**Kick-off memo: inspection quadcopter for unattended bases**

A regional electricity grid operator is tendering for autonomous inspection quadcopter drones. Each lives in a weatherproof base at a substation, flies set routes past lines and switchgear without a pilot, lands and recharges. The aim is to find hot joints and damage without sending a crew. We plan for 150 aircraft a year.

**Flight**
- 0.63 h (38 minutes) in the air per charge, at 9.5 kg take-off mass and a mean draw of 850 W.
- Rotors no faster than 3,400 rpm, because houses stand near many sites.
- A colour camera and a thermal camera, 0.25 kg together. Both must see from 90° down to 15° up with a level horizon, while the aircraft pitches 15° nose-down to 20° nose-up and rolls 30°, at up to 90°/s.

**The base, which exists**
- Its bay is 1,650 mm square and 460 mm high. The aircraft may touch down 75 mm off centre with rotors turning, at 1 m/s on a level floor. The base then centres it to within 15 mm.
- Two charging plates lie flush with the floor, each 60 mm wide and 80 mm long. They are 380 mm apart between centres, 50 mm ahead of the bay's centre. They supply 25 A to a 44.4 V battery. The aircraft's side must be dead in flight.

**Environment and safety**
- Outdoors, −10 to 45 °C, IP43.
- Two independent links: the mobile network and the operator's 868 MHz radio. The second must be able to stop the rotors without the flight software.

**Service**
- One technician changes the battery on site with hand tools and leaves the flight electronics in place.

**Ourselves**
We are a small builder of unmanned aircraft. We have no laminating shop, and at this volume dedicated tools are justified only where nothing else gives the shape.

The designer's answer:

**What the bay leaves, and what the aircraft will weigh**

A touchdown 75 mm off centre leaves 1,500 mm of the 1,650 mm bay for anything that turns. Without laminating, much of what could be carbon becomes aluminium, nylon or formed plastic. My piece-by-piece estimate comes to about 10.6 kg, against the 9.5 kg asked. I size everything for 10.6 kg: 26 N per rotor in hover, and 5.3 J to absorb in a 1 m/s landing.

**Rotors as large as the bay takes**

With 150 mm between neighbouring tips, two rotors in 1,500 mm can be 675 mm across. The stock size below is 660 mm (26 inch), on an 810 mm square, which sweeps 1,470 mm. A 560 mm propeller would need 3,400 × (660/560)² = 4,700 rpm for the same full thrust, which breaks the noise limit.

Hover needs 26^1.5 / √(2 × 1.2 × 0.342) = 146 W of ideal power per rotor. With 65 % rotor and 85 % drive efficiency, four take about 1,050 W; electronics, lamps and fans add 40 W. A 710 Wh pack of 3.7 kg, used to four fifths, lasts 710 × 0.8 / 1,090 = 0.52 h, or 31 minutes. One more kilogram of cells would give about 35 minutes, but at 11.6 kg. I keep the smaller pack and report the shortfall. To close it, the same 3.7 kg must hold at least 0.63 × 1,090 / 0.8 = 858 Wh, and more to lift the parachute asked for below, in denser cells still to be chosen.

**Direct drive at low speed**

Each propeller sits on a 72 mm outrunner without gears. At 100 rpm/V it gives 0.095 N m/A, so its 1.8 N m peak takes 19 A, and 3,400 rpm needs 34 V of the 44.4 V. Peak shaft power is 1.8 × 356 = 640 W, good for about 52 N. Four give 208 N against 104 N of weight. Hover takes 0.9 N m of the 1.2 N m rated.

Two 698 bearings carry an 8 mm stainless shaft, with a circlip under the lower one for thrust. Base and bell are turned, so that bearing seats and magnet seats run true.

**Arms tuned below the rotors**

The arms are bought braided carbon tubes: 28 × 1 mm in front and 32 × 1 mm behind. Braid is soft in bending (30 GPa) and stiff in torsion. The rear tube's tip stiffness is 3 × 30,000 × 11,700 / 454³ = 11 N/mm. With about 0.53 kg at the tip it rings at 23 Hz, or 1,400 rpm, below the 1,900 rpm flight minimum. A stiff tube of 120 GPa would ring at twice that, 2,800 rpm, inside the flying range. Over all four arms the estimates run from 20 to 28 Hz, or 1,700 rpm at most.

Full thrust puts 52 N × 0.472 m = 24.5 N m on a rear arm's root, or 34 MPa in the tube. Milled aluminium sockets and motor mounts carry spigots 28 mm long, bonded and pinned. Screw clearance alone would let a socket turn by 1°, so dowels aim it. The glue gap still allows 0.6°, so a jig holds the mounts while the glue cures.

**Two plates round the battery**

The sockets sit between a 2 mm and a 1.5 mm aluminium plate, 62 mm apart. The battery hangs through the lower one in a bent tray, and comes out by a window in the upper one. Plates are laser cut, which suits 150 a year and their many holes. A separate deck behind the battery carries flight board, radios and computer, and ends 5 mm short of the battery's way out.

**Skins without laminate**

The hull spans 886 mm across the front pods. Printed nylon would mean many pieces and joints, so hull, upper shell and hatch are vacuum formed from PC-ABS, drawn at 1.5 mm. Forming asks for a tapered shape with no undercuts, and for loose holes, since formed parts scatter. Printed nylon strips lap the seam inside. Small hollow shapes (legs, skids, tail pod, camera head) are nylon powder prints.

**Legs that take a hard landing**

If the legs give 7.8 mm, 5.3 J means 1,360 N, or 680 N on each. The feet stand 113 mm outside the leg's root, which makes 77 N m. Two M4 inserts in printed nylon would have to hold about 2 kN each. Instead a 16 × 2 mm tube of 7075-T6 is bonded in each leg and passes through both plates. Its section modulus is 275 mm³, so it sees 280 MPa. The hollow strut has five webs against buckling, estimated at 980 N and still to be tested.

A sprung bronze leaf under each skid meets the base's plate with about 10 N.

**Camera head on two axes**

A pan motor would add about 150 g at the nose, and the aircraft can yaw instead. Roll and tilt use hollow direct-drive motors, so leads pass through the joints. The head weighs about 0.74 kg. Its roll inertia of about 0.0034 kg m² takes 0.12 N m to reach 100°/s in 0.05 s, against 0.2 N m rated and 0.3 N m peak. A steel weight balances the head.

The roll motor's plate floats between four pairs of silicone bushes on through-screws, so it stays captive if the rubber fails. The head droops an estimated 2° on them, which the tilt range has to cover.

**Air in, rain out**

About 70 W is lost inside. Through some 0.3 m² of closed skin at 5 W/m²K that means 47 K of rise. A 60 mm fan draws an estimated 5.5 l/s through a filter mat under the battery and out under the tail, for about 11 K. Both grilles face down, with 0.8 mm slits.

**Power, links and the stop line**

The power board feeds four 60 A speed controllers, two 12 V and two 5 V rails. Phase leads run inside the arms, with rubber at the plate edges and soft seals in the bores. The charging leads climb through the leg posts to a switched port on the battery, so the leaves are dead in flight. The mobile and 868 MHz antennas hang under the belly about 360 mm apart. The 868 MHz radio has its own line to a buffer in the four throttle signals, independent of the flight software.

**Order of build, and service**

Sockets, tray, power board and front arms go on the lower plate, and that frame is lowered into the hull. Legs come up from below and the upper plate closes the frame. Rear arms slide on, then the upper shell is bonded down. Motors, camera head, battery, deck and hatch follow.

For a battery change, ten hatch screws and two strap screws come out with one 2 mm key; the deck stays. The bonded shell is the price: deep frame repairs mean working through the hatch or cutting the seam.

**Check against the brief**

- Flight time 0.63 h: missed, about 0.52 h. Mass 9.5 kg: missed, about 10.6 kg. Draw 850 W: missed, about 1,090 W. All three follow mainly from the heavier materials; even at 9.5 kg the draw would be about 1,050 × (9.5/10.6)^1.5 + 40 = 930 W. Can the operator accept this mass and draw, and what the parachute adds to both?
- Rotor speed 3,400 rpm: met in steady flight by a limit set in the speed controllers. In 45 °C air (1.11 kg/m³) their 19 A limit alone would allow 3,400 × √(1.2/1.11) = 3,535 rpm, so they hold the rotors to 3,400 rpm too. That leaves 52 × 1.11/1.2 = 48 N per rotor, or 192 N against 104 N of weight. How closely they hold the limit in gusts is to be tested, and the setting lowered by any overshoot.
- Cameras 0.25 kg: met, at 0.24 kg.
- View: travel met. Down needs 90 + 20 = 110° of 115°, up needs 15 + 15 + 2 = 32° of 35°, and roll 30° of 35°. Near the top of the tilt range the front propellers can enter the picture, most of all in a roll; to be tested. The head must move forward until both lenses see past them, and its dampers with it, or it droops further; how far has to be worked out. Following at 90°/s: motors rated 100°/s; to be tested.
- Bay: met if the aircraft lands square to it, 1,470 mm swept and 413 mm high. At the full 75 mm offset, 2° of yaw uses up the room. So the autopilot must check both while still above the bay, and climb away and retry unless they leave room; this software is still to be written, and the yaw at touchdown is to be tested.
- Charging plates: position met. The 22 mm leaves touch at 191 mm either side and 52 mm ahead, and stay on the plates when 15 mm off. The battery's port isolates them in flight. Carrying 25 A through the touching points is to be tested.
- Landing at 1 m/s: to be tested. One leg taking all the energy would bear 680 × √2 = 960 N, only 2 % short of the strut's estimated buckling load. The strut needs thicker walls or webs before release.
- IP43: missed at the motors, whose windows in bell and base admit a 1 mm wire, and through the lead slots also to the plugs in the pods; the windings rely on varnish and the motor plugs on their sleeves. The windows must be narrowed to 0.8 mm slits, and a heat trial has to show how many the motors need. The other openings there are closed to the wire. A slit nylon grille, sealed on under each pod once the motor is screwed down, covers four 8 mm screw holes. The rear pods follow the flat of their motor mounts to within 0.8 mm, where a round hole would leave nearly 6 mm open. The drains of rear pods and tail mast are 0.8 mm slits, since 3 mm holes would let the wire in, and each bell runs 0.8 mm over its base. Body and head are to be tested.
- −10 to 45 °C: to be tested. On the hottest day the pack may land near 60 °C, so the flight board keeps the charge port shut until the pack has cooled to what its maker allows for charging. It does the same below the maker's lower limit, near 0 °C; whether a pack that lands at −10 °C is still warm enough to charge is to be tested; if not, it needs a heater. Many lithium-ion cells may charge only up to 45 °C, which 45 °C air can't cool them below, and discharge only up to 60 °C. The denser cells must allow more of both; does the operator cool the base?
- Two links and independent stop: provided; the stop is to be tested.
- Battery change: met; the 110 × 170 mm pack lifts out through windows of at least 112 × 174 mm.
- 150 a year without laminating: met with bought tubes and propellers; forming tools serve only the large skins.

Two further weak spots remain. The aircraft falls if any one rotor fails. It must carry a parachute, fired by a rotor failure or the 868 MHz stop; its opening height and its mass, which costs flight time, have to be worked out. The model that follows still lacks the denser cells, the camera head's place further forward, the slits in the motors, the stronger struts and the parachute, and its release waits for them. Two body modes, estimated at 47 and 57 Hz, lie where the rotors pass in manoeuvres; notch filters follow the rotors' speed, and a tap test must confirm the figures. The filters calm the controls, not the frame: how hard the rotors' imbalance shakes it has to be worked out, and the plates stiffened if joints or pictures suffer.

design.py (build123d, millimetres) builds the pieces and their assembly, and ends with product, the parts list, where each made piece names the folder of its shop programs. Part 1 of 4:

FILE: design.py
"""The nose points to +y; heights of the airframe count from the seam of its skins."""

import cmath
import math
from functools import cache

from build123d import *


# Layout
ROTOR_XY = 405
SEAM_Z = 290  # over the floor
FRONT_SWEEP, REAR_SWEEP = 42, 46.5
DIHEDRAL = 3.5  # of the rear arms
ROTORS = {"front left": (-1, 1, 51), "front right": (1, 1, 135), "rear right": (1, -1, 47), "rear left": (-1, -1, 132)}  # side, end, heading of the blades
GLUE, SEAT_GAP, PAINT_T = 0.1, 0.15, 0.04  # bond lines on faces, and round raw, formed or sintered seats
SEAL_L, SEAL_SQUEEZE, LEAD_SEAL_SQUEEZE = 6, 0.5, 0.75  # of the cable seals: a tenth to a sixth of the rubber between lead and bore
M3_CLEAR, M4_CLEAR, CLINCH_HOLE, PILOT, DRAIN = 3.4, 4.5, 4.2, 2.3, 3

SKIN, SEAM_GAP = 1.5, 0.18
CROWN, BELLY, ROUNDNESS = 10, 82, 36  # fullness above and below the seam
BODY_RIBS = [  # each rib runs from the nose edge to the flank
    ((0, 153), (0, -334)), ((9, 153.2), (33, -330)), ((18, 153.8), (64, -315)), ((27, 154.7), (88, -286)), ((36, 156), (103, -243)),
    ((45, 157.6), (113, -189)), ((55, 159.8), (124, -129)), ((66, 162.8), (134, -66)), ((79, 166.8), (144, -3)), ((94, 172.9), (154, 56)),
    ((112, 181.8), (166, 106)), ((134, 194.5), (183, 147)), ((159, 211.4), (204, 181)), ((185, 231), (226, 211))]
ARM_RIBS = [  # distance from the rotor axis, half width
    (232, 17.7), (199, 17), (166, 16.7), (135, 16.7), (107, 16.7), (83, 16.7), (63, 16.8), (48, 17.4), (37, 20), (29, 23.5), (23, 26), (14, 27), (0, 27)]
RIB_POINTS = 36
POD_D, POD_H, POD_EDGE, POD_TAPER = 76, 21, 4, 1.2
POD_GRILLE = (44, 1.2)  # diameter and thickness; it covers the screw holes under a pod
STRIP_H, STRIP_T = 6, 1.2  # lap of the seam strips on each skin
STRIP_ZONES = {"flank": (90, 200, -234, 96), "tail": (-120, 120, -340, -236), "nose": (-150, 150, 147, 215)}
ARM_STRIP_H, ARM_STRIP_T, ARM_STRIP_FROM, POD_STRIP_ARC = 5, 0.8, 42, 280  # the laps along the front spars and round their pods
MOUNT_GAP = 0.2  # round a front motor mount in the shell

# Hatch
HATCH_CORNERS = [(130.5, 79, 30), (78.5, -245, 120), (57, -299, 20)]
HATCH_GAP, HATCH_HOLE, HATCH_LEDGE, HATCH_LAP, HATCH_FRAME_T, HATCH_SPLIT = 0.5, 4, 16, 7, 3, -150
HATCH_SCREWS = [(59.5, 73), (118.5, 41.5), (98.5, -87.5), (77, -215.5), (49, -290)]
GASKET_FROM, GASKET_TO, GASKET_T, GASKET_SQUEEZE = 11, 14.5, 2, 1  # inside the hatch's edge
BEACON_Y, BEACON_D, BEACON_STEM, BEACON_HOLE = -3, 36, 12, 12.5

# Arms: braided carbon tube, whose slanting fibres make it stiff in torsion and soft in bending. The arms ring at 20 to 28 Hz (1,700 rpm at most),
#   under the 1,900 rpm below which no rotor is throttled in flight
SPAR_D, SPAR_L, TUBE_D, TUBE_L, TUBE_WALL = 28, 437, 32, 454, 1
SPIGOT_L, SPIGOT_BORE, SPIGOT_CHAMFER, PIN_D, PIN_AT = 28, 21, 0.6, 3, 16
MOUNT_D, MOUNT_FLAT, MOUNT_WALL, MOUNT_FLOOR, MOUNT_CORNER = 50, 18.5, 2.5, 4, 6.5
FRONT_BORE_END, REAR_BORE_END = 10, 46  # past the shoulder: into the pocket, which drains; at the rear on to the lamp
MOUNT_TOP, MOUNT_BOTTOM = POD_H + 1.2, -(POD_H - SKIN - GLUE)
LEAD_X, SEAL_HOLES, PHASE_D, LAMP_LEAD_D = -20.1, (9, 6), 2.8, 2.4
LEAD_SLOT_X, LEAD_SLOT = -18.9, (15, 7)  # passes a 3.5 mm bullet plug in its sleeve
LINER_T, LINER_OVER, LINER_ROOM = 0.7, (1, 4), 0.5  # the slot's soft liner: its wall, how far it stands out below and above, its room in the motor's base
SOCKET_W, SOCKET_T, SOCKET_SCREWS, SOCKET_EDGE, SOCKET_THREAD, SOCKET_WINDOW = 38, (9, 12), 14.5, 4.5, 9, 27
SOCKET_PINS, SOCKET_PIN_L, PIN_PLAY = 8.5, 8, 0.05  # two dowels, pressed into each socket, aim it on the lower plate
ROOT_RIBS = [  # front point, rear point, half height
    ((98, -46), (80, -198), 25), ((118, -48), (100, -191), 23.5), ((137, -52), (116, -180), 22), ((152, -61), (127, -170), 20.6),
    ((162, -80), (136, -165), 19.6), ((165, -108), (144, -165), 18.6), ((172.5, -131), (152.5, -169), 18.1)]
ROOT_CUFF, ROOT_WALL = (326, 316), 1.4  # the cuff's distances from the rotor axis
NECK_RIBS = [(22, 27, 18.5), (29, 24, 18.2), (37, 20.3, 17.8), (46, 17.9, 17.4), (58, 17.2, 17.2)]  # distance from the rotor axis, half width, half height
LAMP_D, LAMP_L, LAMP_STEM = 15, 15, 10

# Frame
LOWER_Z, LOWER_T, UPPER_Z, UPPER_T = -47, 2, 15, 1.5  # the faces of the two plates that look at each other
LOWER_CORNERS = [(70, 126, 20), (122, 82, 14), (118, 0, 60), (99, -85, 60), (72, -226, 14)]
UPPER_CORNERS = [(62, 122, 14), (120, 76, 14), (118, 0, 40), (99, -88, 40), (68, -226, 12)]
DECK_CORNERS = [(48, -117, 6), (48, -205, 20), (38, -262, 20), (25, -277, 3), (15, -277, 3), (15, -267, 3)]
DECK_T, DECK_RISE = 1.5, 6.5
DECK_Z = UPPER_Z + UPPER_T + DECK_RISE
PILLARS, DECK_POSTS = [(54, -128), (58, -216)], [(41, -123), (36, -211)]
SADDLE_AT, SADDLE, SADDLE_T = (68, -210), (28, 30), 2  # two saddles bear the frame's rear end, and the deck on it, on the hull: screw; length and depth; wall
GROMMET, GROMMET_PAIRS, GIMBAL_GROMMET = (16, 12, 20, 17.5, 1.5), [(90, -24), (67, -156), (60, -190)], (104, 60)  # in the upper plate: hole, bore, flange, barb, and their height
FRONT_NOTCH, REAR_NOTCH, NOTCH_LEDGE = (59, 66, 22, 22, 5), (15, 24, 3), 3.5  # where the phase leads rise through it; its ledge behind a rear socket
GUARD_T, GUARD_LIP, GUARD_GRIP = 1, 3, 0.1  # the edging in these notches
BATTERY, BATTERY_Y, BATTERY_Z = (110, 170, 96), -27, -113
HANDLE, HANDLE_Y = (70, 10, 24), 36  # the pack's two lifting loops
BATTERY_SOCKETS = {"power": (0, -65, 24, 12), "button": (32, -70, 8, 5), "data": (-32, -70, 8, 5), "plus": (36, 69, 8, 8), "minus": (-36, 69, 8, 8)}  # x, y, width, length
PAD_T, PAD_SQUEEZE, END_PAD_Z = 3, 0.9, -60
TRAY_W, TRAY_T, TRAY_PLAY, TRAY_FLANGE, TRAY_SCREW_X, BEND_R = 96, 1.5, PAD_T - PAD_SQUEEZE, 17, 38, 2
TRAY_SCREW_Y = BATTERY[1] / 2 + TRAY_PLAY + 12
STRAP_HALF, STRAP_W, STRAP_FOOT, STRAP_SCREW_X = BATTERY[0] / 2 + 0.5, 30, 15, 67

# Electronics
ESC, ESC_X, ESC_Y, ESC_SCREWS = (28, 52, 13), 71.5, (21, -112), 17  # for the front and the rear motors
GIMBAL_BOX, GIMBAL_BOX_AT, GIMBAL_BOX_SCREWS = (26, 44, 10), (99.5, 26), 13
RADIO, RADIO_AT = (32, 48, 11), (20, -242)
WHIP, SMA_D, SMA_L = (10, 80), 6.35, 9  # SMA bulkhead thread, 1/4-36
EAR, EAR_T, SOCKET_IN, SOCKET_DEPTH = 5, 2, 6, 2
BOARD_T, BOARD_CORNER, BOARD_HOLE = 1.6, 3, 3.2
POWER_BOARD, POWER_Y, POWER_HOLES, POWER_RISE = (100, 76), -184, (90, 66), 6
POWER_SOCKETS = {"battery": (0, 40), "front left": (-53, 21), "rear left": (-53, 6), "front right": (53, 21), "rear right": (53, 6), "left lamp": (-36, -33),
                 "flight board": (-21, -33), "gimbal": (-3, -33), "beacon": (9, -33), "computer": (18, -33), "fan": (27.5, -33), "right lamp": (36, -33), "dock": (4, 5)}  # the middle of each mouth
FLIGHT_SOCKETS = {"power": (-15, -31), "satellite": (0, -31), "computer": (14, -31), "gimbal": (7, 31), "battery": (-7, 31), "front left": (-31, 14), "rear left": (-31, 3),
                  "range": (-31, -12), "front right": (31, 14), "rear right": (31, 3), "radio": (31, -12)}
FLIGHT_BOARD, FLIGHT_Y, FLIGHT_HOLES, SOFT_MOUNT = (64, 64), -162, (55, 55), (8, 10)
COMPUTER, COMPUTER_Y, COMPUTER_HOLES, COMPUTER_DROP = (87, 56, 12), -172, (78, 47), 4.5
SINK_W, SINK_BASE, FIN_H, FIN_T, FIN_AT = 54, 3.5, 8, 1.2, (2.7, 8.1, 13.4, 18.6)
FAN, FAN_T, FAN_HOLES = 40, 7, 32
BAY, BAY_Y, BAY_Z, BAY_LAND, BAY_FLOOR = (88, 74), -170, -131, 6, 2.5
BAY_PORTS = {"camera": (17, 14, 14), "range": (-17, 14, 20), "button": (17, -17, 12)}  # x, y, diameter

# Cooling: a fan under the tail draws about 5.5 l/s through a filter mat under the battery, and out past the electronics; both grilles face down
INLET, INLET_Y, INLET_WHIP = (88, 112), 24, 48
FILTER, FILTER_Y, FILTER_SQUEEZE, FILTER_LEDGE = (74, 96, 6), -6, 0.5, 2.5  # the mat comes out from below, with the grille
GRILLE_T, GRILLE_HOLES, GRILLE_BOSS = 2, (82, 64), (5.8, 9.5)
OUTLET, OUTLET_Y, OUTLET_WHIP, OUTLET_FLOOR, OUTLET_TILT = (64, 78), -252, -42, (-251, -115), 32
DUCT_WALL, DUCT_LAND, DUCT_CORNER = 1.5, 5, 6
SLIT, SLIT_PITCH, SLIT_BAR, DRAIN_L = 0.8, 1.7, 2, 8  # no wire of 1 mm passes; the last is the length of the drains in rear pods and mast
HULL_FAN, HULL_FAN_T, HULL_FAN_HOLES, HULL_FAN_HOLE = 60, 15, 50, 4.3

# Legs: a landing at 1 m/s with sliding feet puts 680 N on each; the webbed strut buckles at 980 N, and the post is bent to 280 MPa
SKID_CORNERS = [(218, 171, 2), (194, 171, 2), (176, 104, 150), (167, 30, 150), (167, -155, 12), (218, -155, 6)]
FOOT_D, FOOT_H, SKID_T, SKID_DECK, SKID_SCREWS, LEG_WALL, LEG_LEAN = 20, 3, 9, 2.2, 76, 1.3, 27
SKID_Z, SKID_TOP = FOOT_H - SEAM_Z, FOOT_H + SKID_T - SEAM_Z
FEET = [(197, 105), (196, -126)]
KEEL_CORNERS = [(206, 105, 2), (187, 105, 2), (176, 70, 20), (176, -92, 20), (187, -126, 2), (206, -126, 2)]  # under the deck: it carries both feet in under the strut
KEEL_BAY = (24, 172, 10)  # in the keel, for the contact and the skid's screws: width, length, corner
STRUT_RIBS = [  # height, middle x, middle y, half thickness, half chord
    (-280, 191, -11, 20, 97), (-268, 187, -6, 17.5, 91), (-245, 174, 3, 14.5, 82), (-210, 149, 14, 13, 71), (-175, 122, 22, 13, 63),
    (-145, 101, 27, 14, 58), (-120, 89, 29, 16.5, 56), (-100, 85, 30, 18, 56), (-80, 84, 30, 18, 56)]
LEG_WEB_Y, LEG_WEB_PITCH, LEG_WEB_COUNT, LEG_WEB_T, THROAT_Z = 54, 25, 5, 1, -124  # the webs inside a strut, from the front one back, and where strut and stub meet
LEG_NOTCH, POWDER_HOLE, POWDER_Z = (14, 30), 7, -75  # in each web: the way of the charging lead at the foot, and a hole to blow the cells out
STUB_AT, STUB, STUB_HOLES, STUB_PLAY, CHARGE_LEAD_D = (84, 30), (12, 47), [(79, -9), (79, 51)], 0.5, 3.6
POST_D, POST_WALL, POST_L, POST_Z, POST_PLAY = 16, 2, 130, -110, 0.3  # a tube in each leg takes the landing moment into both frame plates
POST_AT = (STUB_AT[0], STUB_AT[1] + STUB[1] - STUB[0])
CONTACT_AT, CONTACT_W, CONTACT_T, CONTACT_R = (191, -11), 22, 0.8, 4
CONTACT_ROOT, CONTACT_ARM, CONTACT_TIP = (-28, 20), (44, 6), (9, 30)  # from and to; length and angle
CONTACT_FREE = 4  # degrees: in flight the leaf hangs 3 below the feet, and it presses on the dock's plate with 10 N
CONTACT_SCREWS, TERMINAL_Y, LUG_T, LUG_L = (-22, 13), -10, 0.8, 11
STUB_FLANGE = (5, 1.5)  # width and thickness of the lip that shuts the leg's slot in the hull

# Tail
MAST_RIBS = [(2, -318, 21, 14), (28, -321, 20, 18), (52, -337, 14, 25), (74, -354, 13, 35), (90, -362, 17, 44)]  # height, middle y, half width, half chord
MAST_SCREWS, MAST_SEAT, MAST_INSERT, MAST_HOLE, MAST_SEAL_Z, MAST_LEAD_D = (11, -314), 13, 27, (-316, 11), 27, 3
TAIL, TAIL_Y, TAIL_Z, TAIL_RISE, TAIL_DROP, TAIL_WALL = (90, 160), -370, 99, 22, 11, 1.4
BUMP_AT, BUMP_D = (18, -426), 14
TAIL_SCREWS = [BUMP_AT, (28, -326)]
GNSS_D, GNSS_H, GNSS_EARS = 50, 13, 30

# Motors: heights count from the mount
MOTOR_D, MOTOR_SCREWS = 72, 30
BASE_D, BASE_T, BOSS_D, BOSS_H, COLUMN_D, COLUMN_H, BASE_BORE = 70, 2.5, 35.8, 9, 24, 25, 17
VENT_D, VENT_R, VENTS = 12, 24, 8
BEARING_D, BEARING_W, SHAFT_D, SEAT_PRESS, SHAFT_PRESS, BOND_PLAY, PILOT_PLAY = 19, 6, 8, 0.01, 0.025, 0.04, 0.05
STATOR_D, STACK, SLOTS, POLES, AIR_GAP = 62, 12, 24, 28, 0.5
RING_Z, RING_WALL = BASE_T + SLIT, 1.5  # the running gap over the base is no wider than a slit
BELL_Z, BELL_T, BELL_LIP, HUB_D, HUB_Z, COLLAR = 26, 3.5, 2.5, 32, 36, (11, 2)
SPOKES, WINDOW_R = 5, 2.1
LOOP_WINDOW, WIDE_WINDOW = [(21, 2.6), (31.5, 5.6)], [(18, 3.5), (30.5, 10)]  # radius, half width
CLIP_D, CLIP_T, SHAFT_END, JOURNAL_PLAY = 7.6, 0.8, 0.6, 0.025

# Propellers
PROP_HUB_T, PROP_SCREWS, PROP_PILOT, CLAMP_T = 6, 23, 6, 2.5
BLADE_RIBS = [  # radius, leading edge, trailing edge, pitch angle, thickness
    (0, 13.5, 13.5, 0, 5), (20, 14.5, 12.5, 2, 5), (42, 18, 12.5, 11, 4.8), (62, 21.5, 16.5, 18, 4.5), (82, 24.5, 21, 20.5, 4.3), (102, 27, 23.5, 20.5, 4.1),
    (125, 28.5, 24.5, 18.5, 3.9), (152, 29, 24, 16, 3.6), (182, 28.8, 21.6, 13.5, 3.2), (220, 26.5, 18.3, 11.5, 2.8), (258, 23.3, 15, 10, 2.4),
    (290, 19.6, 12.3, 9.5, 2), (310, 16.2, 10.5, 9, 1.8), (322, 12.8, 9, 8.5, 1.6), (330, 8, 7, 8, 1.4)]
BLADE_LAND, BLADE_BACK = 0.8, 0.95  # the edges' thickness, and the share of the rest that lies over the chord

# Gimbal
GIMBAL_Z, ROLL_Y, TILT_Y = -85, 178, 288
ROLL_RANGE, TILT_RANGE = [-35, 35], [-115, 35]  # the controller's; the motors' own stops lie 5 degrees beyond
GIMBAL_MOTOR_D, GIMBAL_MOTOR_L, GIMBAL_CASE_L, GIMBAL_BORE = 60, 20, 8, 12
CASE_SCREWS, FLANGE_SCREWS, TAB_SCREWS = 40, 46, 30
DAMPERS, GIMBAL_PLATE_D, GIMBAL_PLATE_T, ROLL_LEAD_HOLE = (76, 76), 54, 3, 26
DAMPER_DROP = 7  # of their middle under the roll axis
# The plate floats between four pairs of hollow bushes, each squeezed by 3, on through-screws with sleeves and washers: no rubber is pulled, and it stays captive without them.
#   The 1.2 kg gimbal bounces along the roll axis at 22 Hz, nods at 6 Hz, and at rest sinks 2 mm and droops 2 degrees, which the tilt motor takes out
DAMPER_D, DAMPER_T, DAMPER_WALL, DAMPER_GRIP, DAMPER_HOLE, DAMPER_SLEEVE, DAMPER_WASHER = 20, 10, 1, 0.15, 16, 6, (16, 1)
PLATE_Y = ROLL_Y - GIMBAL_MOTOR_L - GIMBAL_PLATE_T
NOSE_Y, NOSE_W = PLATE_Y - DAMPER_T, 66
NOSE_SCREWS, NOSE_SCREW_L, BACKING_Y, BACKING_SCREWS = [(-62, 136), (-104, 117)], 20, 94, (19, 112)  # height and seat of each screw
NOSE_SEAL_Y, NOSE_LEADS = 106, {"roll": (2.5, 2, 2), "tilt": (-2.5, 2, 2), "head": (0, -2, 3.2)}  # x, z and diameter of each
FLANGE, ROLL_TUBE, COLLAR_D, COLLAR_T, ROLL_L, COLLAR_PILOT, COLLAR_SCREWS = (56, 3), (22, 14), 38, 5, 55, (18, 2), 15.5
RING_D, RING_W, NECK_H, WEB_X, WEB_T, CAP_D, CAP_X, CAP_SCREWS = 72, 23, 22, -7, 4, 64, 24, 25
HEAD_HALF, HEAD_FRONT, HEAD_BACK, HEAD_H, HEAD_WALL = 111, 84, -89, 38, 1.2
HEAD_RIBS = [(HEAD_H, 17, 26, 5), (25, 0, 10, 0), (-25, 0, 0, 0), (-HEAD_H, 17, 17, 5)]  # height; set in at the sides, at the back, in front
HEAD_SPLIT, SLOT_HALF, SLOT_Y, HEAD_VENT, HEAD_VENT_X, HEAD_VENT_Z = -24, 27.5, 47, (40, 7), 53, (12, -12)
HEAD_SCREWS, HEAD_SCREW_SEAT = [(97, 30), (68, -58)], -30
MEMBRANE, MEMBRANE_Y, MEMBRANE_LEAN = (45, 37, 0.3), -77, (8.5, 11.3)  # shuts the vents from inside
HEAD_LIP, HEAD_DRAIN_L, HEAD_GAP = (0.9, 2), 8, 0.5  # the lap of the two halves, the drain slits, the gap for sealant round tab and cross bar
CARRIER_T, CARRIER_BEND_R, TAB = 3, 3, 24
CARRIER_CORNERS = [(84, 63, 10), (104, 34, 8), (92, -20, 30), (74, -71, 8)]
BAR_W, BAR_T, BAR_TOP, BAR_SCREWS = 84, 2, 35, (34, 56.5)
WEIGHT, WEIGHT_AT, WEIGHT_TRIM, WEIGHT_THREAD = (16, 46), (48, -58), 4, 8  # balances the head about both axes
CAMERA, CAMERA_X, CAMERA_Y, LENS_D, WINDOW_D, WINDOW_Y, CAMERA_SCREWS = (44, 52, 44), 68, 2, 32, 36, 68, 16
VIDEO_BOX, VIDEO_AT = (24, 22, 9), (-48, -48)


# ---------------------------------------------------------------- patterns and outlines

UP, DOWN, AHEAD, ASTERN, RIGHT, LEFT = (0, 0, 1), (0, 0, -1), (0, 1, 0), (0, -1, 0), (1, 0, 0), (-1, 0, 0)
ON_BASE, ON_TOP = (Align.CENTER, Align.CENTER, Align.MIN), (Align.CENTER, Align.CENTER, Align.MAX)


def both(*points):
    """Each point on the left and on the right."""
    return [(side * x, *rest) for x, *rest in points for side in (-1, 1)]


def grid(size, x=0, y=0):
    return [(x + i * size[0] / 2, y + j * size[1] / 2) for j in (1, -1) for i in (-1, 1)]


def ring(diameter, count=4, start=45):
    turns = [math.radians(start + 360 * k / count) for k in range(count)]
    return [(diameter / 2 * math.cos(t), diameter / 2 * math.sin(t)) for t in turns]


def seat(point, way):
    return Plane(point, z_dir=way).location


def symmetric(corners):
    return corners + [(-x, y, r) for x, y, r in corners[::-1]]


def outline(corners, inset=0.0):
    """A polygon with a radius of its own at each corner."""
    with BuildSketch() as sketch:
        with BuildLine():
            FilletPolyline(*[c[:2] for c in corners], radius=[c[2] for c in corners], close=True)
        make_face()
        if inset:
            offset(amount=-inset)
    return sketch.sketch


def prism(sketch, z0, z1):
    return Solid.extrude(sketch.face().moved(Pos(0, 0, z0)), (0, 0, z1 - z0))


def zone(x0, x1, y0, y1, z0, z1):
    return Solid.make_box(x1 - x0, y1 - y0, z1 - z0, Plane((x0, y0, z0)))


def oval(plane, a, b, power=2.0):
    """An ellipse, or with a higher power a fuller oval."""
    points = [Vector(a * c, b * s) / (abs(c) ** power + abs(s) ** power) ** (1 / power) for c, s in ring(2, 24, 0)]
    return Wire([Edge.make_spline([plane.from_local_coords(p) for p in points], periodic=True, parameters=list(range(25)))])


def ease(t):
    t = min(max(t, 0), 1)
    return t * t * (3 - 2 * t)


# ---------------------------------------------------------------- the skin

@cache
def seam_edges(steps):
    """The nose edge and the flank of the seam as points x + iy, from the left rotor to the right one."""
    rotor, way = complex(ROTOR_XY, ROTOR_XY), cmath.rect(1, math.radians(FRONT_SWEEP))
    edges = []
    for end, side in ((0, 1), (1, -1)):
        half = [complex(*rib[end]) for rib in BODY_RIBS] + [rotor + way * complex(-run, side * width) for run, width in ARM_RIBS]
        points = [(-p.real, p.imag) for p in half[:0:-1]] + [(p.real, p.imag) for p in half]
        curve = Edge.make_spline(points, parameters=list(range(len(points)))).geom_adaptor()
        edges.append([complex(*curve.Value(k / steps).Coord()[:2]) for k in range(steps * (len(points) - 1) + 1)])
    return edges


def swell(p, side):
    """Height of the skin over the seam at p. It grows with the mean distance to the seam, so that round arms flow into the full body."""
    nose, flank = seam_edges(6)
    rays = [q - p for q in flank + nose[::-1]]
    inside = 2 / sum(math.tan(cmath.phase(b / a) / 2) * (1 / abs(a) + 1 / abs(b)) for a, b in zip(rays, rays[1:] + rays[:1]))
    body = (CROWN if side > 0 else BELLY) * ease((inside - 4) / 42) * ease((300 - abs(p.real)) / 160)
    return side * (math.sqrt(ROUNDNESS * inside + 1) - 1 + body)


@cache
def ribs(side):
    rows = []
    for a, b in list(zip(*seam_edges(2)))[4:-4]:
        spots = [a + (b - a) * (1 - math.cos(math.pi * k / RIB_POINTS)) / 2 for k in range(RIB_POINTS + 1)]
        rows.append([Vector(p.real, p.imag, swell(p, side) if 0 < k < RIB_POINTS else 0) for k, p in enumerate(spots)])
    return rows


@cache
def skin(side, depth=0.0):
    """The solid between the seam and the upper (1) or lower (-1) skin, depth under its outside."""
    rows, curves = ribs(side), []
    for i, row in enumerate(rows):
        before, after = rows[max(i - 1, 0)], rows[min(i + 1, len(rows) - 1)]
        inward = [(after[k] - before[k]).cross(row[min(k + 1, RIB_POINTS)] - row[max(k - 1, 0)]).normalized() * side for k in range(len(row))]
        if i in (0, len(rows) - 1):
            square = (row[-1] - row[0]).cross(Vector(UP)).normalized()
            inward = [v - square * v.dot(square) for v in inward]
        points = [p + v * depth for p, v in zip(row, inward)]
        points[0].Z = points[-1].Z = 0
        curves.append(Wire([Edge.make_spline(points, parameters=list(range(len(points))))]))
    surface = Shell.make_loft(curves).face()
    edges = surface.edges().sort_by(SortBy.LENGTH)
    chords = [Edge.make_line(e @ 0, e @ 1) for e in edges[:2]]
    return Solid(Shell([surface, Face(Wire([*edges[2:], *chords])), *[Face(Wire([e, c])) for e, c in zip(edges, chords)]]))


def on_top(x, y, depth=0.0):
    """A place on the upper skin, with z pointing out of it."""
    z = swell(complex(x, y), 1)
    out = Vector(z - swell(complex(x + 0.01, y), 1), z - swell(complex(x, y + 0.01), 1), 0.01).normalized()
    return seat(Vector(x, y, z) - out * depth, out)


@cache
def pod(side, depth=0.0):
    with BuildPart() as part:
        Cone(POD_D / 2 - depth, POD_D / 2 - POD_TAPER - depth, POD_H - depth, align=ON_BASE, rotation=(0, 0, 90))
        fillet(part.edges().sort_by(Axis.Z)[-1], POD_EDGE - depth)
    return part.part if side > 0 else part.part.mirror(Plane.XY)


@cache
def airframe_half(side, depth=0.0):
    return skin(side, depth).fuse(*[pod(side, depth).moved(arm) for arm in FRONT_ARMS])


def arm_place(side, end):
    """On the rotor axis at the seam, with x along the arm toward the body."""
    sweep = -FRONT_SWEEP if end > 0 else REAR_SWEEP
    return Pos(side * ROTOR_XY, end * ROTOR_XY) * Rot(0, 0, sweep if side < 0 else 180 - sweep)


def xy(place):
    return place.position.X, place.position.Y


FRONT_ARMS, REAR_ARMS = [[arm_place(side, end) for side in (-1, 1)] for end in (1, -1)]
SLOPE = Rot(0, DIHEDRAL, 0)
REAR_AXES = [arm * SLOPE for arm in REAR_ARMS]
FRONT_SOCKETS = [arm * Pos(MOUNT_FLAT + SPAR_L, 0) * Rot(0, 0, 180) for arm in FRONT_ARMS]
REAR_SOCKETS = [axis * Pos(MOUNT_FLAT + TUBE_L, 0) * SLOPE.inverse() * Rot(0, 0, 180) for axis in REAR_AXES]
SOCKET_HOLES, SOCKET_PIN_HOLES = [[xy(socket * Pos(SOCKET_EDGE - thick, y)) for sockets, thick in zip((FRONT_SOCKETS, REAR_SOCKETS[::-1]), SOCKET_T)
                                   for socket in sockets for y in (-half, half)] for half in (SOCKET_SCREWS, SOCKET_PINS)]
HATCH_SEATS = [on_top(x, y) for x, y in both(*HATCH_SCREWS)]
TRAY_HOLES = grid((2 * TRAY_SCREW_X, 2 * TRAY_SCREW_Y), 0, BATTERY_Y)
STRAP_HOLES = both((STRAP_SCREW_X, BATTERY_Y))
ESC_HOLES = both(*[(ESC_X, y + way * ESC_SCREWS) for y in ESC_Y for way in (-1, 1)])
GIMBAL_BOX_HOLES = [(GIMBAL_BOX_AT[0], GIMBAL_BOX_AT[1] + way * GIMBAL_BOX_SCREWS) for way in (-1, 1)]
RADIO_HOLES = both(*[(RADIO_AT[0], RADIO_AT[1] + way * (RADIO[1] / 2 + EAR)) for way in (-1, 1)])
CONTACT_HOLES = [(CONTACT_AT[0], CONTACT_AT[1] + y) for y in CONTACT_SCREWS]
TERMINAL_AT = (CONTACT_AT[0], CONTACT_AT[1] + TERMINAL_Y)
SKID_HOLES = [(CONTACT_AT[0], CONTACT_AT[1] + way * SKID_SCREWS) for way in (-1, 1)]
CAMERA_HOLES = both(*[(CAMERA_X, CAMERA_Y + way * CAMERA_SCREWS) for way in (-1, 1)])
VIDEO_HOLES = [(VIDEO_AT[0], VIDEO_AT[1] + way * (VIDEO_BOX[1] / 2 + EAR)) for way in (-1, 1)]
GROMMETS, GRILLE_SCREWS, DAMPER_HOLES = [*both(*GROMMET_PAIRS), GIMBAL_GROMMET], grid(GRILLE_HOLES, 0, FILTER_Y), grid(DAMPERS, 0, DAMPER_DROP)
REAR_EDGES = [socket * Pos(-SOCKET_T[1] - NOTCH_LEDGE, 0, UPPER_Z + UPPER_T / 2 - socket.position.Z) for socket in REAR_SOCKETS]  # x points into the plate
UNDER_LOWER, OVER_UPPER, OVER_DECK = LOWER_Z - LOWER_T, UPPER_Z + UPPER_T, DECK_Z + DECK_T
TRAY_Z = BATTERY_Z - PAD_T + PAD_SQUEEZE
STRAP_Z = BATTERY_Z + BATTERY[2] + PAD_T - PAD_SQUEEZE
TAB_X = WEB_X - GIMBAL_MOTOR_L
INLET_AT, OUTLET_AT = Pos(0, INLET_Y, BAY_Z), Pos(0, *OUTLET_FLOOR) * Rot(-OUTLET_TILT, 0, 0)  # the outside of each duct's floor, with z pointing in


# ---------------------------------------------------------------- shell, hull and hatch

def hatch_outline(inset=0.0):
    return outline(symmetric(HATCH_CORNERS), inset)


def mount_opening():
    """The hole round a front motor mount, with the mount's flat."""
    with BuildSketch() as sketch:
        Circle(MOUNT_D / 2 + MOUNT_GAP)
        split(bisect_by=Plane.YZ.offset(MOUNT_FLAT + MOUNT_GAP), keep=Keep.BOTTOM)
        fillet(sketch.vertices().group_by(Axis.X)[-1], 1.6)
    return sketch.sketch


def make_upper_shell():
    with BuildPart() as part:
        add(airframe_half(1))
        add(airframe_half(1, SKIN), mode=Mode.SUBTRACT)
        split(bisect_by=Plane.XY.offset(SEAM_GAP / 2), keep=Keep.TOP)
        add(prism(hatch_outline(-HATCH_GAP), 5, 70), mode=Mode.SUBTRACT)
        add([prism(mount_opening(), POD_H - SKIN - 0.5, POD_H + 1).moved(arm) for arm in FRONT_ARMS], mode=Mode.SUBTRACT)
        with Locations(*both((*MAST_SCREWS, 25))):
            Cylinder(M3_CLEAR / 2, 30, mode=Mode.SUBTRACT)
        with Locations((0, MAST_HOLE[0], 25)):
            Cylinder(MAST_HOLE[1] / 2, 30, mode=Mode.SUBTRACT)
    return part.part


def stub_outline(grow=0.0):
    with BuildSketch() as sketch:
        with Locations(STUB_AT):
            SlotOverall(2 * (STUB[1] + grow), 2 * (STUB[0] + grow), rotation=90)
    return sketch.sketch


def bay_outline(inset=0.0):
    with BuildSketch() as sketch:
        with Locations((0, BAY_Y)):
            RectangleRounded(BAY[0] - 2 * inset, BAY[1] - 2 * inset, 16 - inset)
    return sketch.sketch


def duct_outline(size, y, grow=0.0):
    with BuildSketch() as sketch:
        with Locations((0, y)):
            RectangleRounded(size[0] + 2 * grow, size[1] + 2 * grow, DUCT_CORNER + grow)
    return sketch.sketch


TUBE_HOLE, KEY_HOLE, NOSE_HOLE = TUBE_D + 1, 8, 7  # wide enough for the formed skin's scatter
NOSE_HOLES = [(z, NOSE_HOLE) for z, _ in NOSE_SCREWS] + [(GIMBAL_Z, GIMBAL_BORE)]


def make_hull():
    with BuildPart() as part:
        add(airframe_half(-1))
        add(airframe_half(-1, SKIN), mode=Mode.SUBTRACT)
        split(bisect_by=Plane.XY.offset(-SEAM_GAP / 2), keep=Keep.BOTTOM)
        stub = prism(stub_outline(STUB_PLAY), -140, -60)
        add([stub, stub.mirror(Plane.YZ), prism(bay_outline(BAY_LAND), -140, -90)], mode=Mode.SUBTRACT)
        add([prism(duct_outline(*duct), -140, -50) for duct in ((INLET, INLET_Y), (OUTLET, OUTLET_Y))], mode=Mode.SUBTRACT)
        with Locations(*[axis * Pos(TUBE_L - 35, 0) * Rot(0, 90, 0) for axis in REAR_AXES]):
            Cylinder(TUBE_HOLE / 2, 90, mode=Mode.SUBTRACT)
        with Locations(*[arm * Pos(x, y, -POD_H) for arm in FRONT_ARMS for x, y in ring(MOTOR_SCREWS)]):
            Cylinder(KEY_HOLE / 2, 2 * SKIN + 1, mode=Mode.SUBTRACT)
        for z, diameter in NOSE_HOLES:
            with Locations(seat((0, BACKING_Y, z), AHEAD)):
                Cylinder(diameter / 2, 50, align=ON_BASE, mode=Mode.SUBTRACT)
    return part.part


def make_hatch():
    with BuildPart() as part:
        add(skin(1))
        add(prism(hatch_outline(), 5, 70), mode=Mode.INTERSECT)
        add(skin(1, SKIN), mode=Mode.SUBTRACT)
        with Locations(*HATCH_SEATS):
            Cylinder(HATCH_HOLE / 2, 8, mode=Mode.SUBTRACT)
        with Locations(on_top(0, BEACON_Y)):
            Cylinder(BEACON_HOLE / 2, 8, mode=Mode.SUBTRACT)
    return part.part


def hatch_band(outer, inner):
    return prism(hatch_outline(outer), 5, 70).cut(prism(hatch_outline(inner), 0, 75))


@cache
def hatch_frame():
    """The ledge under the hatch, with the gasket's groove, ten blind bosses and the pad under the tail mast."""
    top = SKIN + GLUE
    with BuildPart() as part:
        add(hatch_band(-HATCH_LAP, HATCH_LEDGE))
        add(skin(1, top + HATCH_FRAME_T), mode=Mode.SUBTRACT)
        with Locations(*HATCH_SEATS):
            Cylinder(4, top + 8, align=ON_TOP)
        with Locations((0, MAST_SCREWS[1] + 1, MAST_SEAT)):
            Box(2 * MAST_SCREWS[0] + 12, 20, 25, align=ON_BASE)
        add(skin(1, top), mode=Mode.INTERSECT)
        add(hatch_band(GASKET_FROM - 0.3, GASKET_TO + 0.3).cut(skin(1, SKIN + GASKET_T)), mode=Mode.SUBTRACT)
        with Locations(*HATCH_SEATS):
            Cylinder(2, top + 6.2, align=ON_TOP, mode=Mode.SUBTRACT)
            Cylinder(M3_CLEAR / 2, top + 7, align=ON_TOP, mode=Mode.SUBTRACT)
        with Locations(*both((*MAST_SCREWS, 25))):
            Cylinder(M3_CLEAR / 2, 30, mode=Mode.SUBTRACT)
        with Locations((0, MAST_HOLE[0], 25)):
            Cylinder(MAST_HOLE[1] / 2, 30, mode=Mode.SUBTRACT)
    return part.part


def make_front_hatch_frame():
    with BuildPart() as part:
        add(hatch_frame())
        add(zone(-200, 200, HATCH_SPLIT + GLUE / 2, 200, 0, 80), mode=Mode.INTERSECT)
    return part.part


def make_rear_hatch_frame():
    with BuildPart() as part:
        add(hatch_frame())
        add(zone(-200, 200, -400, HATCH_SPLIT - GLUE / 2, 0, 80), mode=Mode.INTERSECT)
    return part.part


def make_hatch_gasket():
    """At its free height; the hatch squeezes it by a third."""
    with BuildPart() as part:
        add(hatch_band(GASKET_FROM, GASKET_TO))
        add(skin(1, SKIN - GASKET_SQUEEZE), mode=Mode.INTERSECT)
        add(skin(1, SKIN + GASKET_T), mode=Mode.SUBTRACT)
    return part.part


@cache
def seam_strip(name):
    """A lap strip inside the seam, bonded to both skins."""
    with BuildPart() as part:
        add(zone(*STRIP_ZONES[name], 0, STRIP_H))
        add(skin(1, SKIN + GLUE), mode=Mode.INTERSECT)
        add(skin(1, SKIN + GLUE + STRIP_T), mode=Mode.SUBTRACT)
        mirror(about=Plane.XY)
    return part.part


def make_flank_strip():
    return seam_strip("flank")


def make_tail_strip():
    return seam_strip("tail")


def make_nose_strip():
    return seam_strip("nose")


@cache
def arm_strip(way):
    """A lap strip beside a front spar, ahead of it (-1) or behind (1), bonded to the spar and to both skins."""
    x0, y0 = (STRIP_ZONES["nose"][1] + 2, 0) if way < 0 else (0, STRIP_ZONES["flank"][3] + 2)
    with BuildPart() as part:
        add(zone(ARM_STRIP_FROM, SPAR_L, *sorted((way * ARM_STRIP_H, way * SPAR_L / 4)), 0, ARM_STRIP_H).moved(FRONT_ARMS[1]))
        add(zone(x0, 2 * ROTOR_XY, y0, 2 * ROTOR_XY, -1, 2 * ARM_STRIP_H), mode=Mode.INTERSECT)
        add(skin(1, SKIN + GLUE), mode=Mode.INTERSECT)
        add(skin(1, SKIN + GLUE + ARM_STRIP_T), mode=Mode.SUBTRACT)
        mirror(about=Plane.XY)
    return part.part


def make_leading_strip():
    return arm_strip(-1)


def make_trailing_strip():
    return arm_strip(1)


def make_pod_strip():
    r, lean = POD_D / 2 - SKIN - GLUE, POD_TAPER * ARM_STRIP_H / (POD_H - SKIN)
    with BuildPart() as part:
        with BuildSketch(Plane.XZ.rotated((0, 0, 180 - POD_STRIP_ARC / 2))):
            Polygon((r - lean, -ARM_STRIP_H), (r, 0), (r - lean, ARM_STRIP_H), (r - STRIP_T, ARM_STRIP_H), (r - STRIP_T, -ARM_STRIP_H), align=None)
        revolve(axis=Axis.Z, revolution_arc=POD_STRIP_ARC)
    return part.part


def duct(size, y, floor, whip_y, slits):
    """A shallow box under the belly, with a flange on the hull, and an antenna's seat and the slits of a grille in its floor. slits: x, y from and to."""
    with BuildPart() as part:
        add(prism(duct_outline(size, y, DUCT_WALL), -150, -45))
        split(bisect_by=Plane(floor), keep=Keep.TOP)
        add(prism(duct_outline(size, y, DUCT_LAND), -150, -40) & skin(-1, -GLUE - STUB_FLANGE[1]))
        add(skin(-1, -GLUE), mode=Mode.SUBTRACT)
        add(prism(duct_outline(size, y), -150, -35).split(Plane(floor).offset(BAY_FLOOR), Keep.TOP), mode=Mode.SUBTRACT)
        with BuildSketch(Plane(floor)):
            for x, y0, y1 in slits:
                with Locations((x, (y0 + y1) / 2)):
                    Rectangle(SLIT, abs(y1 - y0))
            with Locations((0, whip_y)):
                Circle(SMA_D / 2 + SEAT_GAP)
        extrude(amount=BAY_FLOOR + 1, both=True, mode=Mode.SUBTRACT)
    return part.part


def slit_places(half):
    count = int(half / SLIT_PITCH)
    return [k * SLIT_PITCH for k in range(-count, count + 1)]


def make_air_inlet():
    """Its floor is a frame round the filter mat, with a ledge and a cross behind it."""
    (width, length, thick), top = FILTER, FILTER[2] - FILTER_SQUEEZE + DUCT_WALL
    pane = [(size - 3 * FILTER_LEDGE) / 2 for size in (width, length)]
    with BuildPart() as part:
        add(duct(INLET, INLET_Y, INLET_AT, INLET_WHIP, []))
        with BuildSketch(Plane(INLET_AT)):
            with Locations((0, FILTER_Y)):
                RectangleRounded(width + 2 * DUCT_WALL, length + 2 * DUCT_WALL, DUCT_CORNER)
        extrude(amount=top)
        with BuildSketch(Plane(INLET_AT)):
            with Locations((0, FILTER_Y)):
                RectangleRounded(width, length, DUCT_CORNER - DUCT_WALL)
        extrude(amount=thick - FILTER_SQUEEZE, mode=Mode.SUBTRACT)
        with BuildSketch(Plane(INLET_AT)):
            with Locations(*grid([size + FILTER_LEDGE for size in pane], 0, FILTER_Y)):
                RectangleRounded(*pane, 2)
        extrude(amount=top, mode=Mode.SUBTRACT)
        with Locations(*[INLET_AT * Pos(x, y) for x, y in GRILLE_SCREWS]):
            Cylinder(GRILLE_BOSS[0] / 2, GRILLE_BOSS[1], align=ON_BASE)
            Cylinder(PILOT / 2, GRILLE_BOSS[1] - DUCT_WALL, align=ON_BASE, mode=Mode.SUBTRACT)
    return part.part


def make_filter_mat():
    with BuildPart() as part:
        with BuildSketch():
            RectangleRounded(*FILTER[:2], DUCT_CORNER - DUCT_WALL)
        extrude(amount=FILTER[2])
    return part.part


def make_inlet_grille():
    pitch = (FILTER[1] - 2 * FILTER_LEDGE + SLIT_BAR) / 3
    with BuildPart() as part:
        with BuildSketch():
            with Locations((0, FILTER_Y)):
                RectangleRounded(INLET[0] + 2 * DUCT_WALL, FILTER[1] + 2 * DUCT_WALL, DUCT_CORNER + DUCT_WALL)
            with Locations(*[(x, FILTER_Y + k * pitch) for x in slit_places(FILTER[0] / 2 - 1) for k in (-1, 0, 1)]):
                Rectangle(SLIT, pitch - SLIT_BAR, mode=Mode.SUBTRACT)
            with Locations(*GRILLE_SCREWS):
                Circle(M3_CLEAR / 2, mode=Mode.SUBTRACT)
        extrude(amount=-GRILLE_T)
    return part.part


def make_air_outlet():
    r = HULL_FAN / 2 - 1.5
    slits = [(x, way * SLIT_BAR / 2, way * math.sqrt(r * r - x * x)) for x in slit_places(r - 2) for way in (-1, 1)]
    with BuildPart() as part:
        add(duct(OUTLET, OUTLET_Y, OUTLET_AT, OUTLET_WHIP, slits))
        with Locations(*[OUTLET_AT * Pos(x, y) for x, y in grid((HULL_FAN_HOLES, HULL_FAN_HOLES))]):
            Cylinder(M4_CLEAR / 2, 2 * BAY_FLOOR + 1, mode=Mode.SUBTRACT)
    return part.part


def make_sensor_bay():
    with BuildPart() as part:
        add(prism(bay_outline(), BAY_Z, BAY_Z + 30))
        fillet(part.edges().group_by(Axis.Z)[0], 3)
        add(skin(-1, -GLUE), mode=Mode.SUBTRACT)
        add(prism(bay_outline(BAY_LAND - 1), BAY_Z + BAY_FLOOR, BAY_Z + 40), mode=Mode.SUBTRACT)
        for x, y, diameter in BAY_PORTS.values():
            with Locations((x, BAY_Y + y, BAY_Z)):
                Cylinder(diameter / 2 + SEAT_GAP, 10, mode=Mode.SUBTRACT)
    return part.part


# ---------------------------------------------------------------- frame

def plate(corners, thickness, holes, windows):
    """A flat plate. holes: diameter and places; windows: x, y, width, length, radius, and the angle of one that is turned."""
    with BuildPart() as part:
        with BuildSketch():
            add(outline(symmetric(corners)))
            for diameter, places in holes:
                with Locations(*places):
                    Circle(diameter / 2, mode=Mode.SUBTRACT)
            for x, y, *size in windows:
                with Locations((x, y)):
                    RectangleRounded(*size, mode=Mode.SUBTRACT)
        extrude(amount=thickness)
    return part.part


def make_lower_plate():
    holes = [(M4_CLEAR, SOCKET_HOLES + both(*STUB_HOLES)), (M3_CLEAR, TRAY_HOLES + both(*PILLARS, BACKING_SCREWS, SADDLE_AT)), (PIN_D + PIN_PLAY, SOCKET_PIN_HOLES),
             (CLINCH_HOLE, STRAP_HOLES + grid(POWER_HOLES, 0, POWER_Y)), (POST_D + POST_PLAY, both(POST_AT)), (20, both((76, -100), (96, -24))),
             (14, both((68, -148), (64, -194), (66, -171)))]
    windows = [(0, BATTERY_Y, BATTERY[0] + 2, BATTERY[1] + 2 * TRAY_PLAY, 4), (0, POWER_Y + 3, 76, 72, 10), (0, 90, 72, 26, 8), (0, -129, 54, 16, 6), *both((104, 22, 14, 44, 6))]
    return plate(LOWER_CORNERS, LOWER_T, holes, windows)


def make_upper_plate():
    pins = [xy(axis * Pos(MOUNT_FLAT + TUBE_L - PIN_AT, 0, 45)) for axis in REAR_AXES]
    holes = [(M4_CLEAR, SOCKET_HOLES), (M3_CLEAR, both(*PILLARS)), (CLINCH_HOLE, both(*DECK_POSTS) + ESC_HOLES + GIMBAL_BOX_HOLES), (POST_D + POST_PLAY, both(POST_AT)),
             (GROMMET[0], GROMMETS)]
    holes += [(8, pins + both(*STUB_HOLES)), (6, grid(POWER_HOLES, 0, POWER_Y)[2:])]  # for the tools that reach pins, legs and power board
    windows = [(0, BATTERY_Y, BATTERY[0] + 4, BATTERY[1] + 6, 4), (0, BATTERY_Y, 2 * STRAP_SCREW_X + 14, STRAP_W + 4, 3),
               (0, COMPUTER_Y + 4, COMPUTER[0] + 12, COMPUTER[1] + 18, 6), (0, 91, 72, 36, 10), *both(FRONT_NOTCH),
               *[(*xy(edge * Pos(-REAR_NOTCH[0] / 2, 0)), *REAR_NOTCH, side * -REAR_SWEEP) for edge, side in zip(REAR_EDGES, (-1, 1))]]
    return plate(UPPER_CORNERS, UPPER_T, holes, windows)


def make_grommet():
    """About the middle of the upper plate, which it grips."""
    (hole, bore, flange, barb), groove, top = [size / 2 for size in GROMMET[:4]], UPPER_T / 2, UPPER_T / 2 + GROMMET[4]
    neck = hole + GUARD_GRIP
    with BuildPart() as part:
        add(turned([(bore, -top), (hole - 0.5, -top), (barb, -groove - 0.4), (barb, -groove), (neck, -groove), (neck, groove), (flange, groove), (flange, top), (bore, top)]))
        fillet(part.edges().group_by(Axis.Z)[0].sort_by(SortBy.LENGTH)[:1] + part.edges().group_by(Axis.Z)[-1], 0.9)
    return part.part


def edge_guard(size, x0, x1, y0, y1):
    """The length of edging that lies within these limits, in a window of the upper plate; about the middle of both."""
    width, length, radius = size
    with BuildPart() as part:
        with BuildSketch():
            RectangleRounded(width + 2 * GUARD_LIP, length + 2 * GUARD_LIP, radius + GUARD_LIP)
            RectangleRounded(width - 2 * GUARD_T, length - 2 * GUARD_T, radius - GUARD_T, mode=Mode.SUBTRACT)
        extrude(amount=UPPER_T / 2 + GUARD_T, both=True)
        with BuildSketch():
            Rectangle(2 * width, 2 * length)
            RectangleRounded(*size, mode=Mode.SUBTRACT)
        extrude(amount=UPPER_T / 2, both=True, mode=Mode.SUBTRACT)
        add(zone(x0, x1, y0, y1, -GUARD_LIP, GUARD_LIP), mode=Mode.INTERSECT)
    return part.part


def make_front_edge_guard():
    _, _, width, length, radius = FRONT_NOTCH
    return edge_guard(FRONT_NOTCH[2:], radius + 1 - width / 2, width, radius + 1 - length / 2, length)


def make_rear_edge_guard():
    width, length, radius = REAR_NOTCH
    return edge_guard(REAR_NOTCH, 0, width, radius - length / 2, length / 2 - radius)


@cache
def make_right_saddle():
    """A shoe on the hull's flank, with a shelf under the lower plate and a rib between the two."""
    (x, y), (length, depth) = SADDLE_AT, SADDLE
    block = zone(x - 5, x + depth, y - length / 2, y + length / 2, UNDER_LOWER - depth, UNDER_LOWER)
    with BuildPart() as part:
        add(block - skin(-1, SKIN + GLUE + SADDLE_T))
        add(zone(x - 5, x + depth, y - length / 2, y + length / 2, UNDER_LOWER - SADDLE_T, UNDER_LOWER))
        add(zone(x - 5, x + depth, y - SADDLE_T, y + SADDLE_T, UNDER_LOWER - depth, UNDER_LOWER))
        with Locations((x, y, UNDER_LOWER)):
            Cylinder(4.5, 9, align=ON_TOP)
            Cylinder(2, 6, align=ON_TOP, mode=Mode.SUBTRACT)
            Cylinder(M3_CLEAR / 2, 7.5, align=ON_TOP, mode=Mode.SUBTRACT)
        add(skin(-1, SKIN + GLUE), mode=Mode.INTERSECT)
    return part.part


def make_left_saddle():
    with BuildPart() as part:
        add(make_right_saddle().mirror(Plane.YZ))
    return part.part

def make_deck():
    holes = [(M3_CLEAR, both(*DECK_POSTS)), (CLINCH_HOLE, RADIO_HOLES + grid(COMPUTER_HOLES, 0, COMPUTER_Y) + grid(FLIGHT_HOLES, 0, FLIGHT_Y))]
    windows = [(0, FLIGHT_Y, 42, 62, 8), (0, -210, 24, 18, 5), *both((*RADIO_AT, 22, 34, 6))]
    return plate(DECK_CORNERS, DECK_T, holes, windows)


def hat(plane, half, crown, foot, flange, width):
    """A bent strip: its middle lies at the height crown and is half wide inside, its flanges bear at the height foot."""
    way = math.copysign(TRAY_T / 2, crown - foot)
    half_line = [(half + TRAY_T / 2, crown + way), (half + TRAY_T / 2, foot + way), (half + TRAY_T + flange, foot + way)]
    with BuildPart() as part:
        with BuildSketch(plane):
            with BuildLine():
                FilletPolyline(*[(-u, v) for u, v in half_line[::-1]], *half_line, radius=BEND_R + TRAY_T / 2)
            trace(line_width=TRAY_T)
        extrude(amount=width / 2, both=True)
    return part.part


TRAY_WINDOWS, TRAY_SIDE_WINDOW = (grid((0, 76))[::2], (70, 56, 10)), (70, 29, 10)


def make_battery_tray():
    with BuildPart() as part:
        add(hat(Plane.YZ, BATTERY[1] / 2 + TRAY_PLAY, TRAY_Z, UNDER_LOWER, TRAY_FLANGE, TRAY_W))
        with BuildSketch(Plane.XY.offset(UNDER_LOWER)):
            with Locations(*grid((2 * TRAY_SCREW_X, 2 * TRAY_SCREW_Y))):
                Circle(CLINCH_HOLE / 2)
            with Locations(*TRAY_WINDOWS[0]):
                RectangleRounded(*TRAY_WINDOWS[1])
        extrude(amount=-80, mode=Mode.SUBTRACT)
        with BuildSketch(Plane.XZ):
            with Locations((0, (TRAY_Z + UNDER_LOWER) / 2)):
                RectangleRounded(*TRAY_SIDE_WINDOW)
        extrude(amount=BATTERY[1], both=True, mode=Mode.SUBTRACT)
    return part.part


def make_battery_strap():
    with BuildPart() as part:
        add(hat(Plane.XZ, STRAP_HALF, STRAP_Z, LOWER_Z, STRAP_FOOT, STRAP_W))
        with Locations(*both((STRAP_SCREW_X, 0, LOWER_Z))):
            Cylinder(M3_CLEAR / 2, 10, mode=Mode.SUBTRACT)
    return part.part


def make_battery_pad():
    with BuildPart() as part:
        with BuildSketch():
            RectangleRounded(TRAY_W - 4, 14, 3)
        extrude(amount=PAD_T)
    return part.part


# ---------------------------------------------------------------- arms

def spigot(tube):
    """The stub along x that a tube is bonded and pinned on."""
    with BuildPart() as part:
        with BuildSketch(Plane.YZ):
            Circle(tube / 2 - TUBE_WALL - SEAT_GAP)
        extrude(amount=SPIGOT_L)
        chamfer(part.edges().sort_by(Axis.X)[-1], SPIGOT_CHAMFER)
        with Locations((PIN_AT, 0)):
            Cylinder(PIN_D / 2 + 0.05, tube, mode=Mode.SUBTRACT)
    return part.part


def mount_blank(tube):
    """The mount's outline, with a lug toward the tube that is cut off at the shoulder, where the spigot is added."""
    with BuildSketch() as sketch:
        Circle(MOUNT_D / 2)
        Rectangle(MOUNT_FLAT + SPIGOT_L + 1, tube - 2 * TUBE_WALL, align=(Align.MIN, Align.CENTER))
        fillet(sketch.vertices().group_by(Axis.X)[-2], MOUNT_CORNER)
    return sketch.sketch


def mount_pocket():
    with BuildSketch() as sketch:
        Circle(MOUNT_D / 2 - MOUNT_WALL)
        split(bisect_by=Plane.YZ.offset(MOUNT_FLAT - 3.6), keep=Keep.BOTTOM)
        fillet(sketch.vertices().group_by(Axis.X)[-1], MOUNT_CORNER)
    return sketch.sketch


def motor_mount(tube, slope, bore_end):
    shoulder = Rot(0, slope, 0) * Pos(MOUNT_FLAT, 0)
    with BuildPart() as part:
        add(prism(mount_blank(tube), MOUNT_BOTTOM, MOUNT_TOP))
        chamfer(part.edges().group_by(Axis.Z)[-1], SPIGOT_CHAMFER)
        split(bisect_by=Plane(shoulder * Rot(0, 90, 0)), keep=Keep.BOTTOM)
        add(spigot(tube).moved(shoulder))
        add(prism(mount_pocket(), MOUNT_BOTTOM, MOUNT_TOP - MOUNT_FLOOR), mode=Mode.SUBTRACT)
        with Locations(shoulder * Pos(SPIGOT_L, 0) * Rot(0, 90, 0)):
            Cylinder(SPIGOT_BORE / 2, SPIGOT_L + bore_end, align=ON_TOP, mode=Mode.SUBTRACT)
        with BuildSketch(Plane.XY.offset(MOUNT_TOP)):
            with Locations(*ring(MOTOR_SCREWS)):
                Circle(M4_CLEAR / 2)
            with Locations((LEAD_SLOT_X, 0)):
                SlotOverall(*LEAD_SLOT, rotation=90)
        extrude(amount=-MOUNT_FLOOR - 0.5, mode=Mode.SUBTRACT)
    return part.part


def make_front_motor_mount():
    return motor_mount(SPAR_D, 0, FRONT_BORE_END)


def make_rear_motor_mount():
    return motor_mount(TUBE_D, DIHEDRAL, REAR_BORE_END)


def make_lead_liner():
    """It lines the mount's slot, and stands up through the motor's base."""
    with BuildPart() as part:
        with BuildSketch(Plane.XY.offset(-MOUNT_FLOOR - LINER_OVER[0])):
            SlotOverall(*[size - GLUE for size in LEAD_SLOT], rotation=90)
            SlotOverall(*[size - GLUE - 2 * LINER_T for size in LEAD_SLOT], rotation=90, mode=Mode.SUBTRACT)
        extrude(amount=MOUNT_FLOOR + sum(LINER_OVER))
    return part.part


def socket_span(slope):
    """Bottom and top of a socket, from its tube's axis."""
    drop = (MOUNT_FLAT + TUBE_L) * math.sin(math.radians(slope))
    return LOWER_Z + drop, UPPER_Z + drop


def arm_socket(tube, slope, thick):
    shoulder, (bottom, top) = Rot(0, -slope, 0), socket_span(slope)
    with BuildPart() as part:
        add(zone(-thick, 5, -SOCKET_W / 2, SOCKET_W / 2, bottom, top))
        split(bisect_by=Plane(shoulder * Rot(0, 90, 0)), keep=Keep.BOTTOM)
        add(spigot(tube).moved(shoulder))
        with Locations(*[shoulder * Pos(0, 0, z) * Rot(0, 90, 0) for z in (0, math.copysign(SOCKET_WINDOW, top + bottom))]):
            Cylinder(SPIGOT_BORE / 2, 3 * SPIGOT_L, mode=Mode.SUBTRACT)
        with Locations(*[seat((SOCKET_EDGE - thick, y, z), way) for y in (-SOCKET_SCREWS, SOCKET_SCREWS) for z, way in ((top, UP), (bottom, DOWN))]):
            Cylinder(2, SOCKET_THREAD + 1, align=ON_TOP, mode=Mode.SUBTRACT)
            Cylinder(1.65, SOCKET_THREAD + 3, align=ON_TOP, mode=Mode.SUBTRACT)
        with Locations(*[(SOCKET_EDGE - thick, y, bottom) for y in (-SOCKET_PINS, SOCKET_PINS)]):
            Cylinder(PIN_D / 2, SOCKET_PIN_L, align=ON_BASE, mode=Mode.SUBTRACT)
    return part.part


def make_front_socket():
    return arm_socket(SPAR_D, 0, SOCKET_T[0])


def make_rear_socket():
    return arm_socket(TUBE_D, DIHEDRAL, SOCKET_T[1])


def arm_tube(diameter, length):
    with BuildPart() as part:
        with BuildSketch(Plane.YZ):
            Circle(diameter / 2)
            Circle(diameter / 2 - TUBE_WALL, mode=Mode.SUBTRACT)
        extrude(amount=length)
        with Locations((PIN_AT, 0), (length - PIN_AT, 0)):
            Cylinder(PIN_D / 2 + 0.05, diameter + 2, mode=Mode.SUBTRACT)
    return part.part


def make_front_spar():
    return arm_tube(SPAR_D, SPAR_L)


def make_rear_tube():
    return arm_tube(TUBE_D, TUBE_L)


def root_loft(wall):
    axis, sections = REAR_AXES[1], []
    for front, rear, half in ROOT_RIBS:
        a, b = Vector(front), Vector(rear)
        middle = (a + b) / 2 - Vector(0, 0, (ROTOR_XY - (a + b).X / 2) / math.cos(math.radians(REAR_SWEEP)) * math.tan(math.radians(DIHEDRAL)))
        sections.append(oval(Plane(middle, x_dir=a - b, z_dir=(a - b).cross(Vector(UP))), (a - b).length / 2 - 2.5 * wall, half - wall))
    if wall:
        return Solid.make_loft(sections[:-2])
    for run in ROOT_CUFF:
        plane = Plane(axis * Pos(run, 0))
        sections.append(oval(Plane(plane.origin, x_dir=-plane.y_dir, z_dir=plane.x_dir), *[TUBE_D / 2 + ROOT_WALL + 2 * SEAT_GAP] * 2))
    return Solid.make_loft(sections)


@cache
def make_right_arm_root():
    with BuildPart() as part:
        add(root_loft(0))
        add(skin(-1, -GLUE), mode=Mode.SUBTRACT)
        add(root_loft(ROOT_WALL), mode=Mode.SUBTRACT)
        with Locations(REAR_AXES[1] * Pos(ROOT_CUFF[0] + 40, 0) * Rot(0, 90, 0)):
            Cylinder(TUBE_D / 2 + SEAT_GAP, 130, mode=Mode.SUBTRACT)
    return part.part


def make_left_arm_root():
    with BuildPart() as part:
        add(make_right_arm_root().mirror(Plane.YZ))
    return part.part
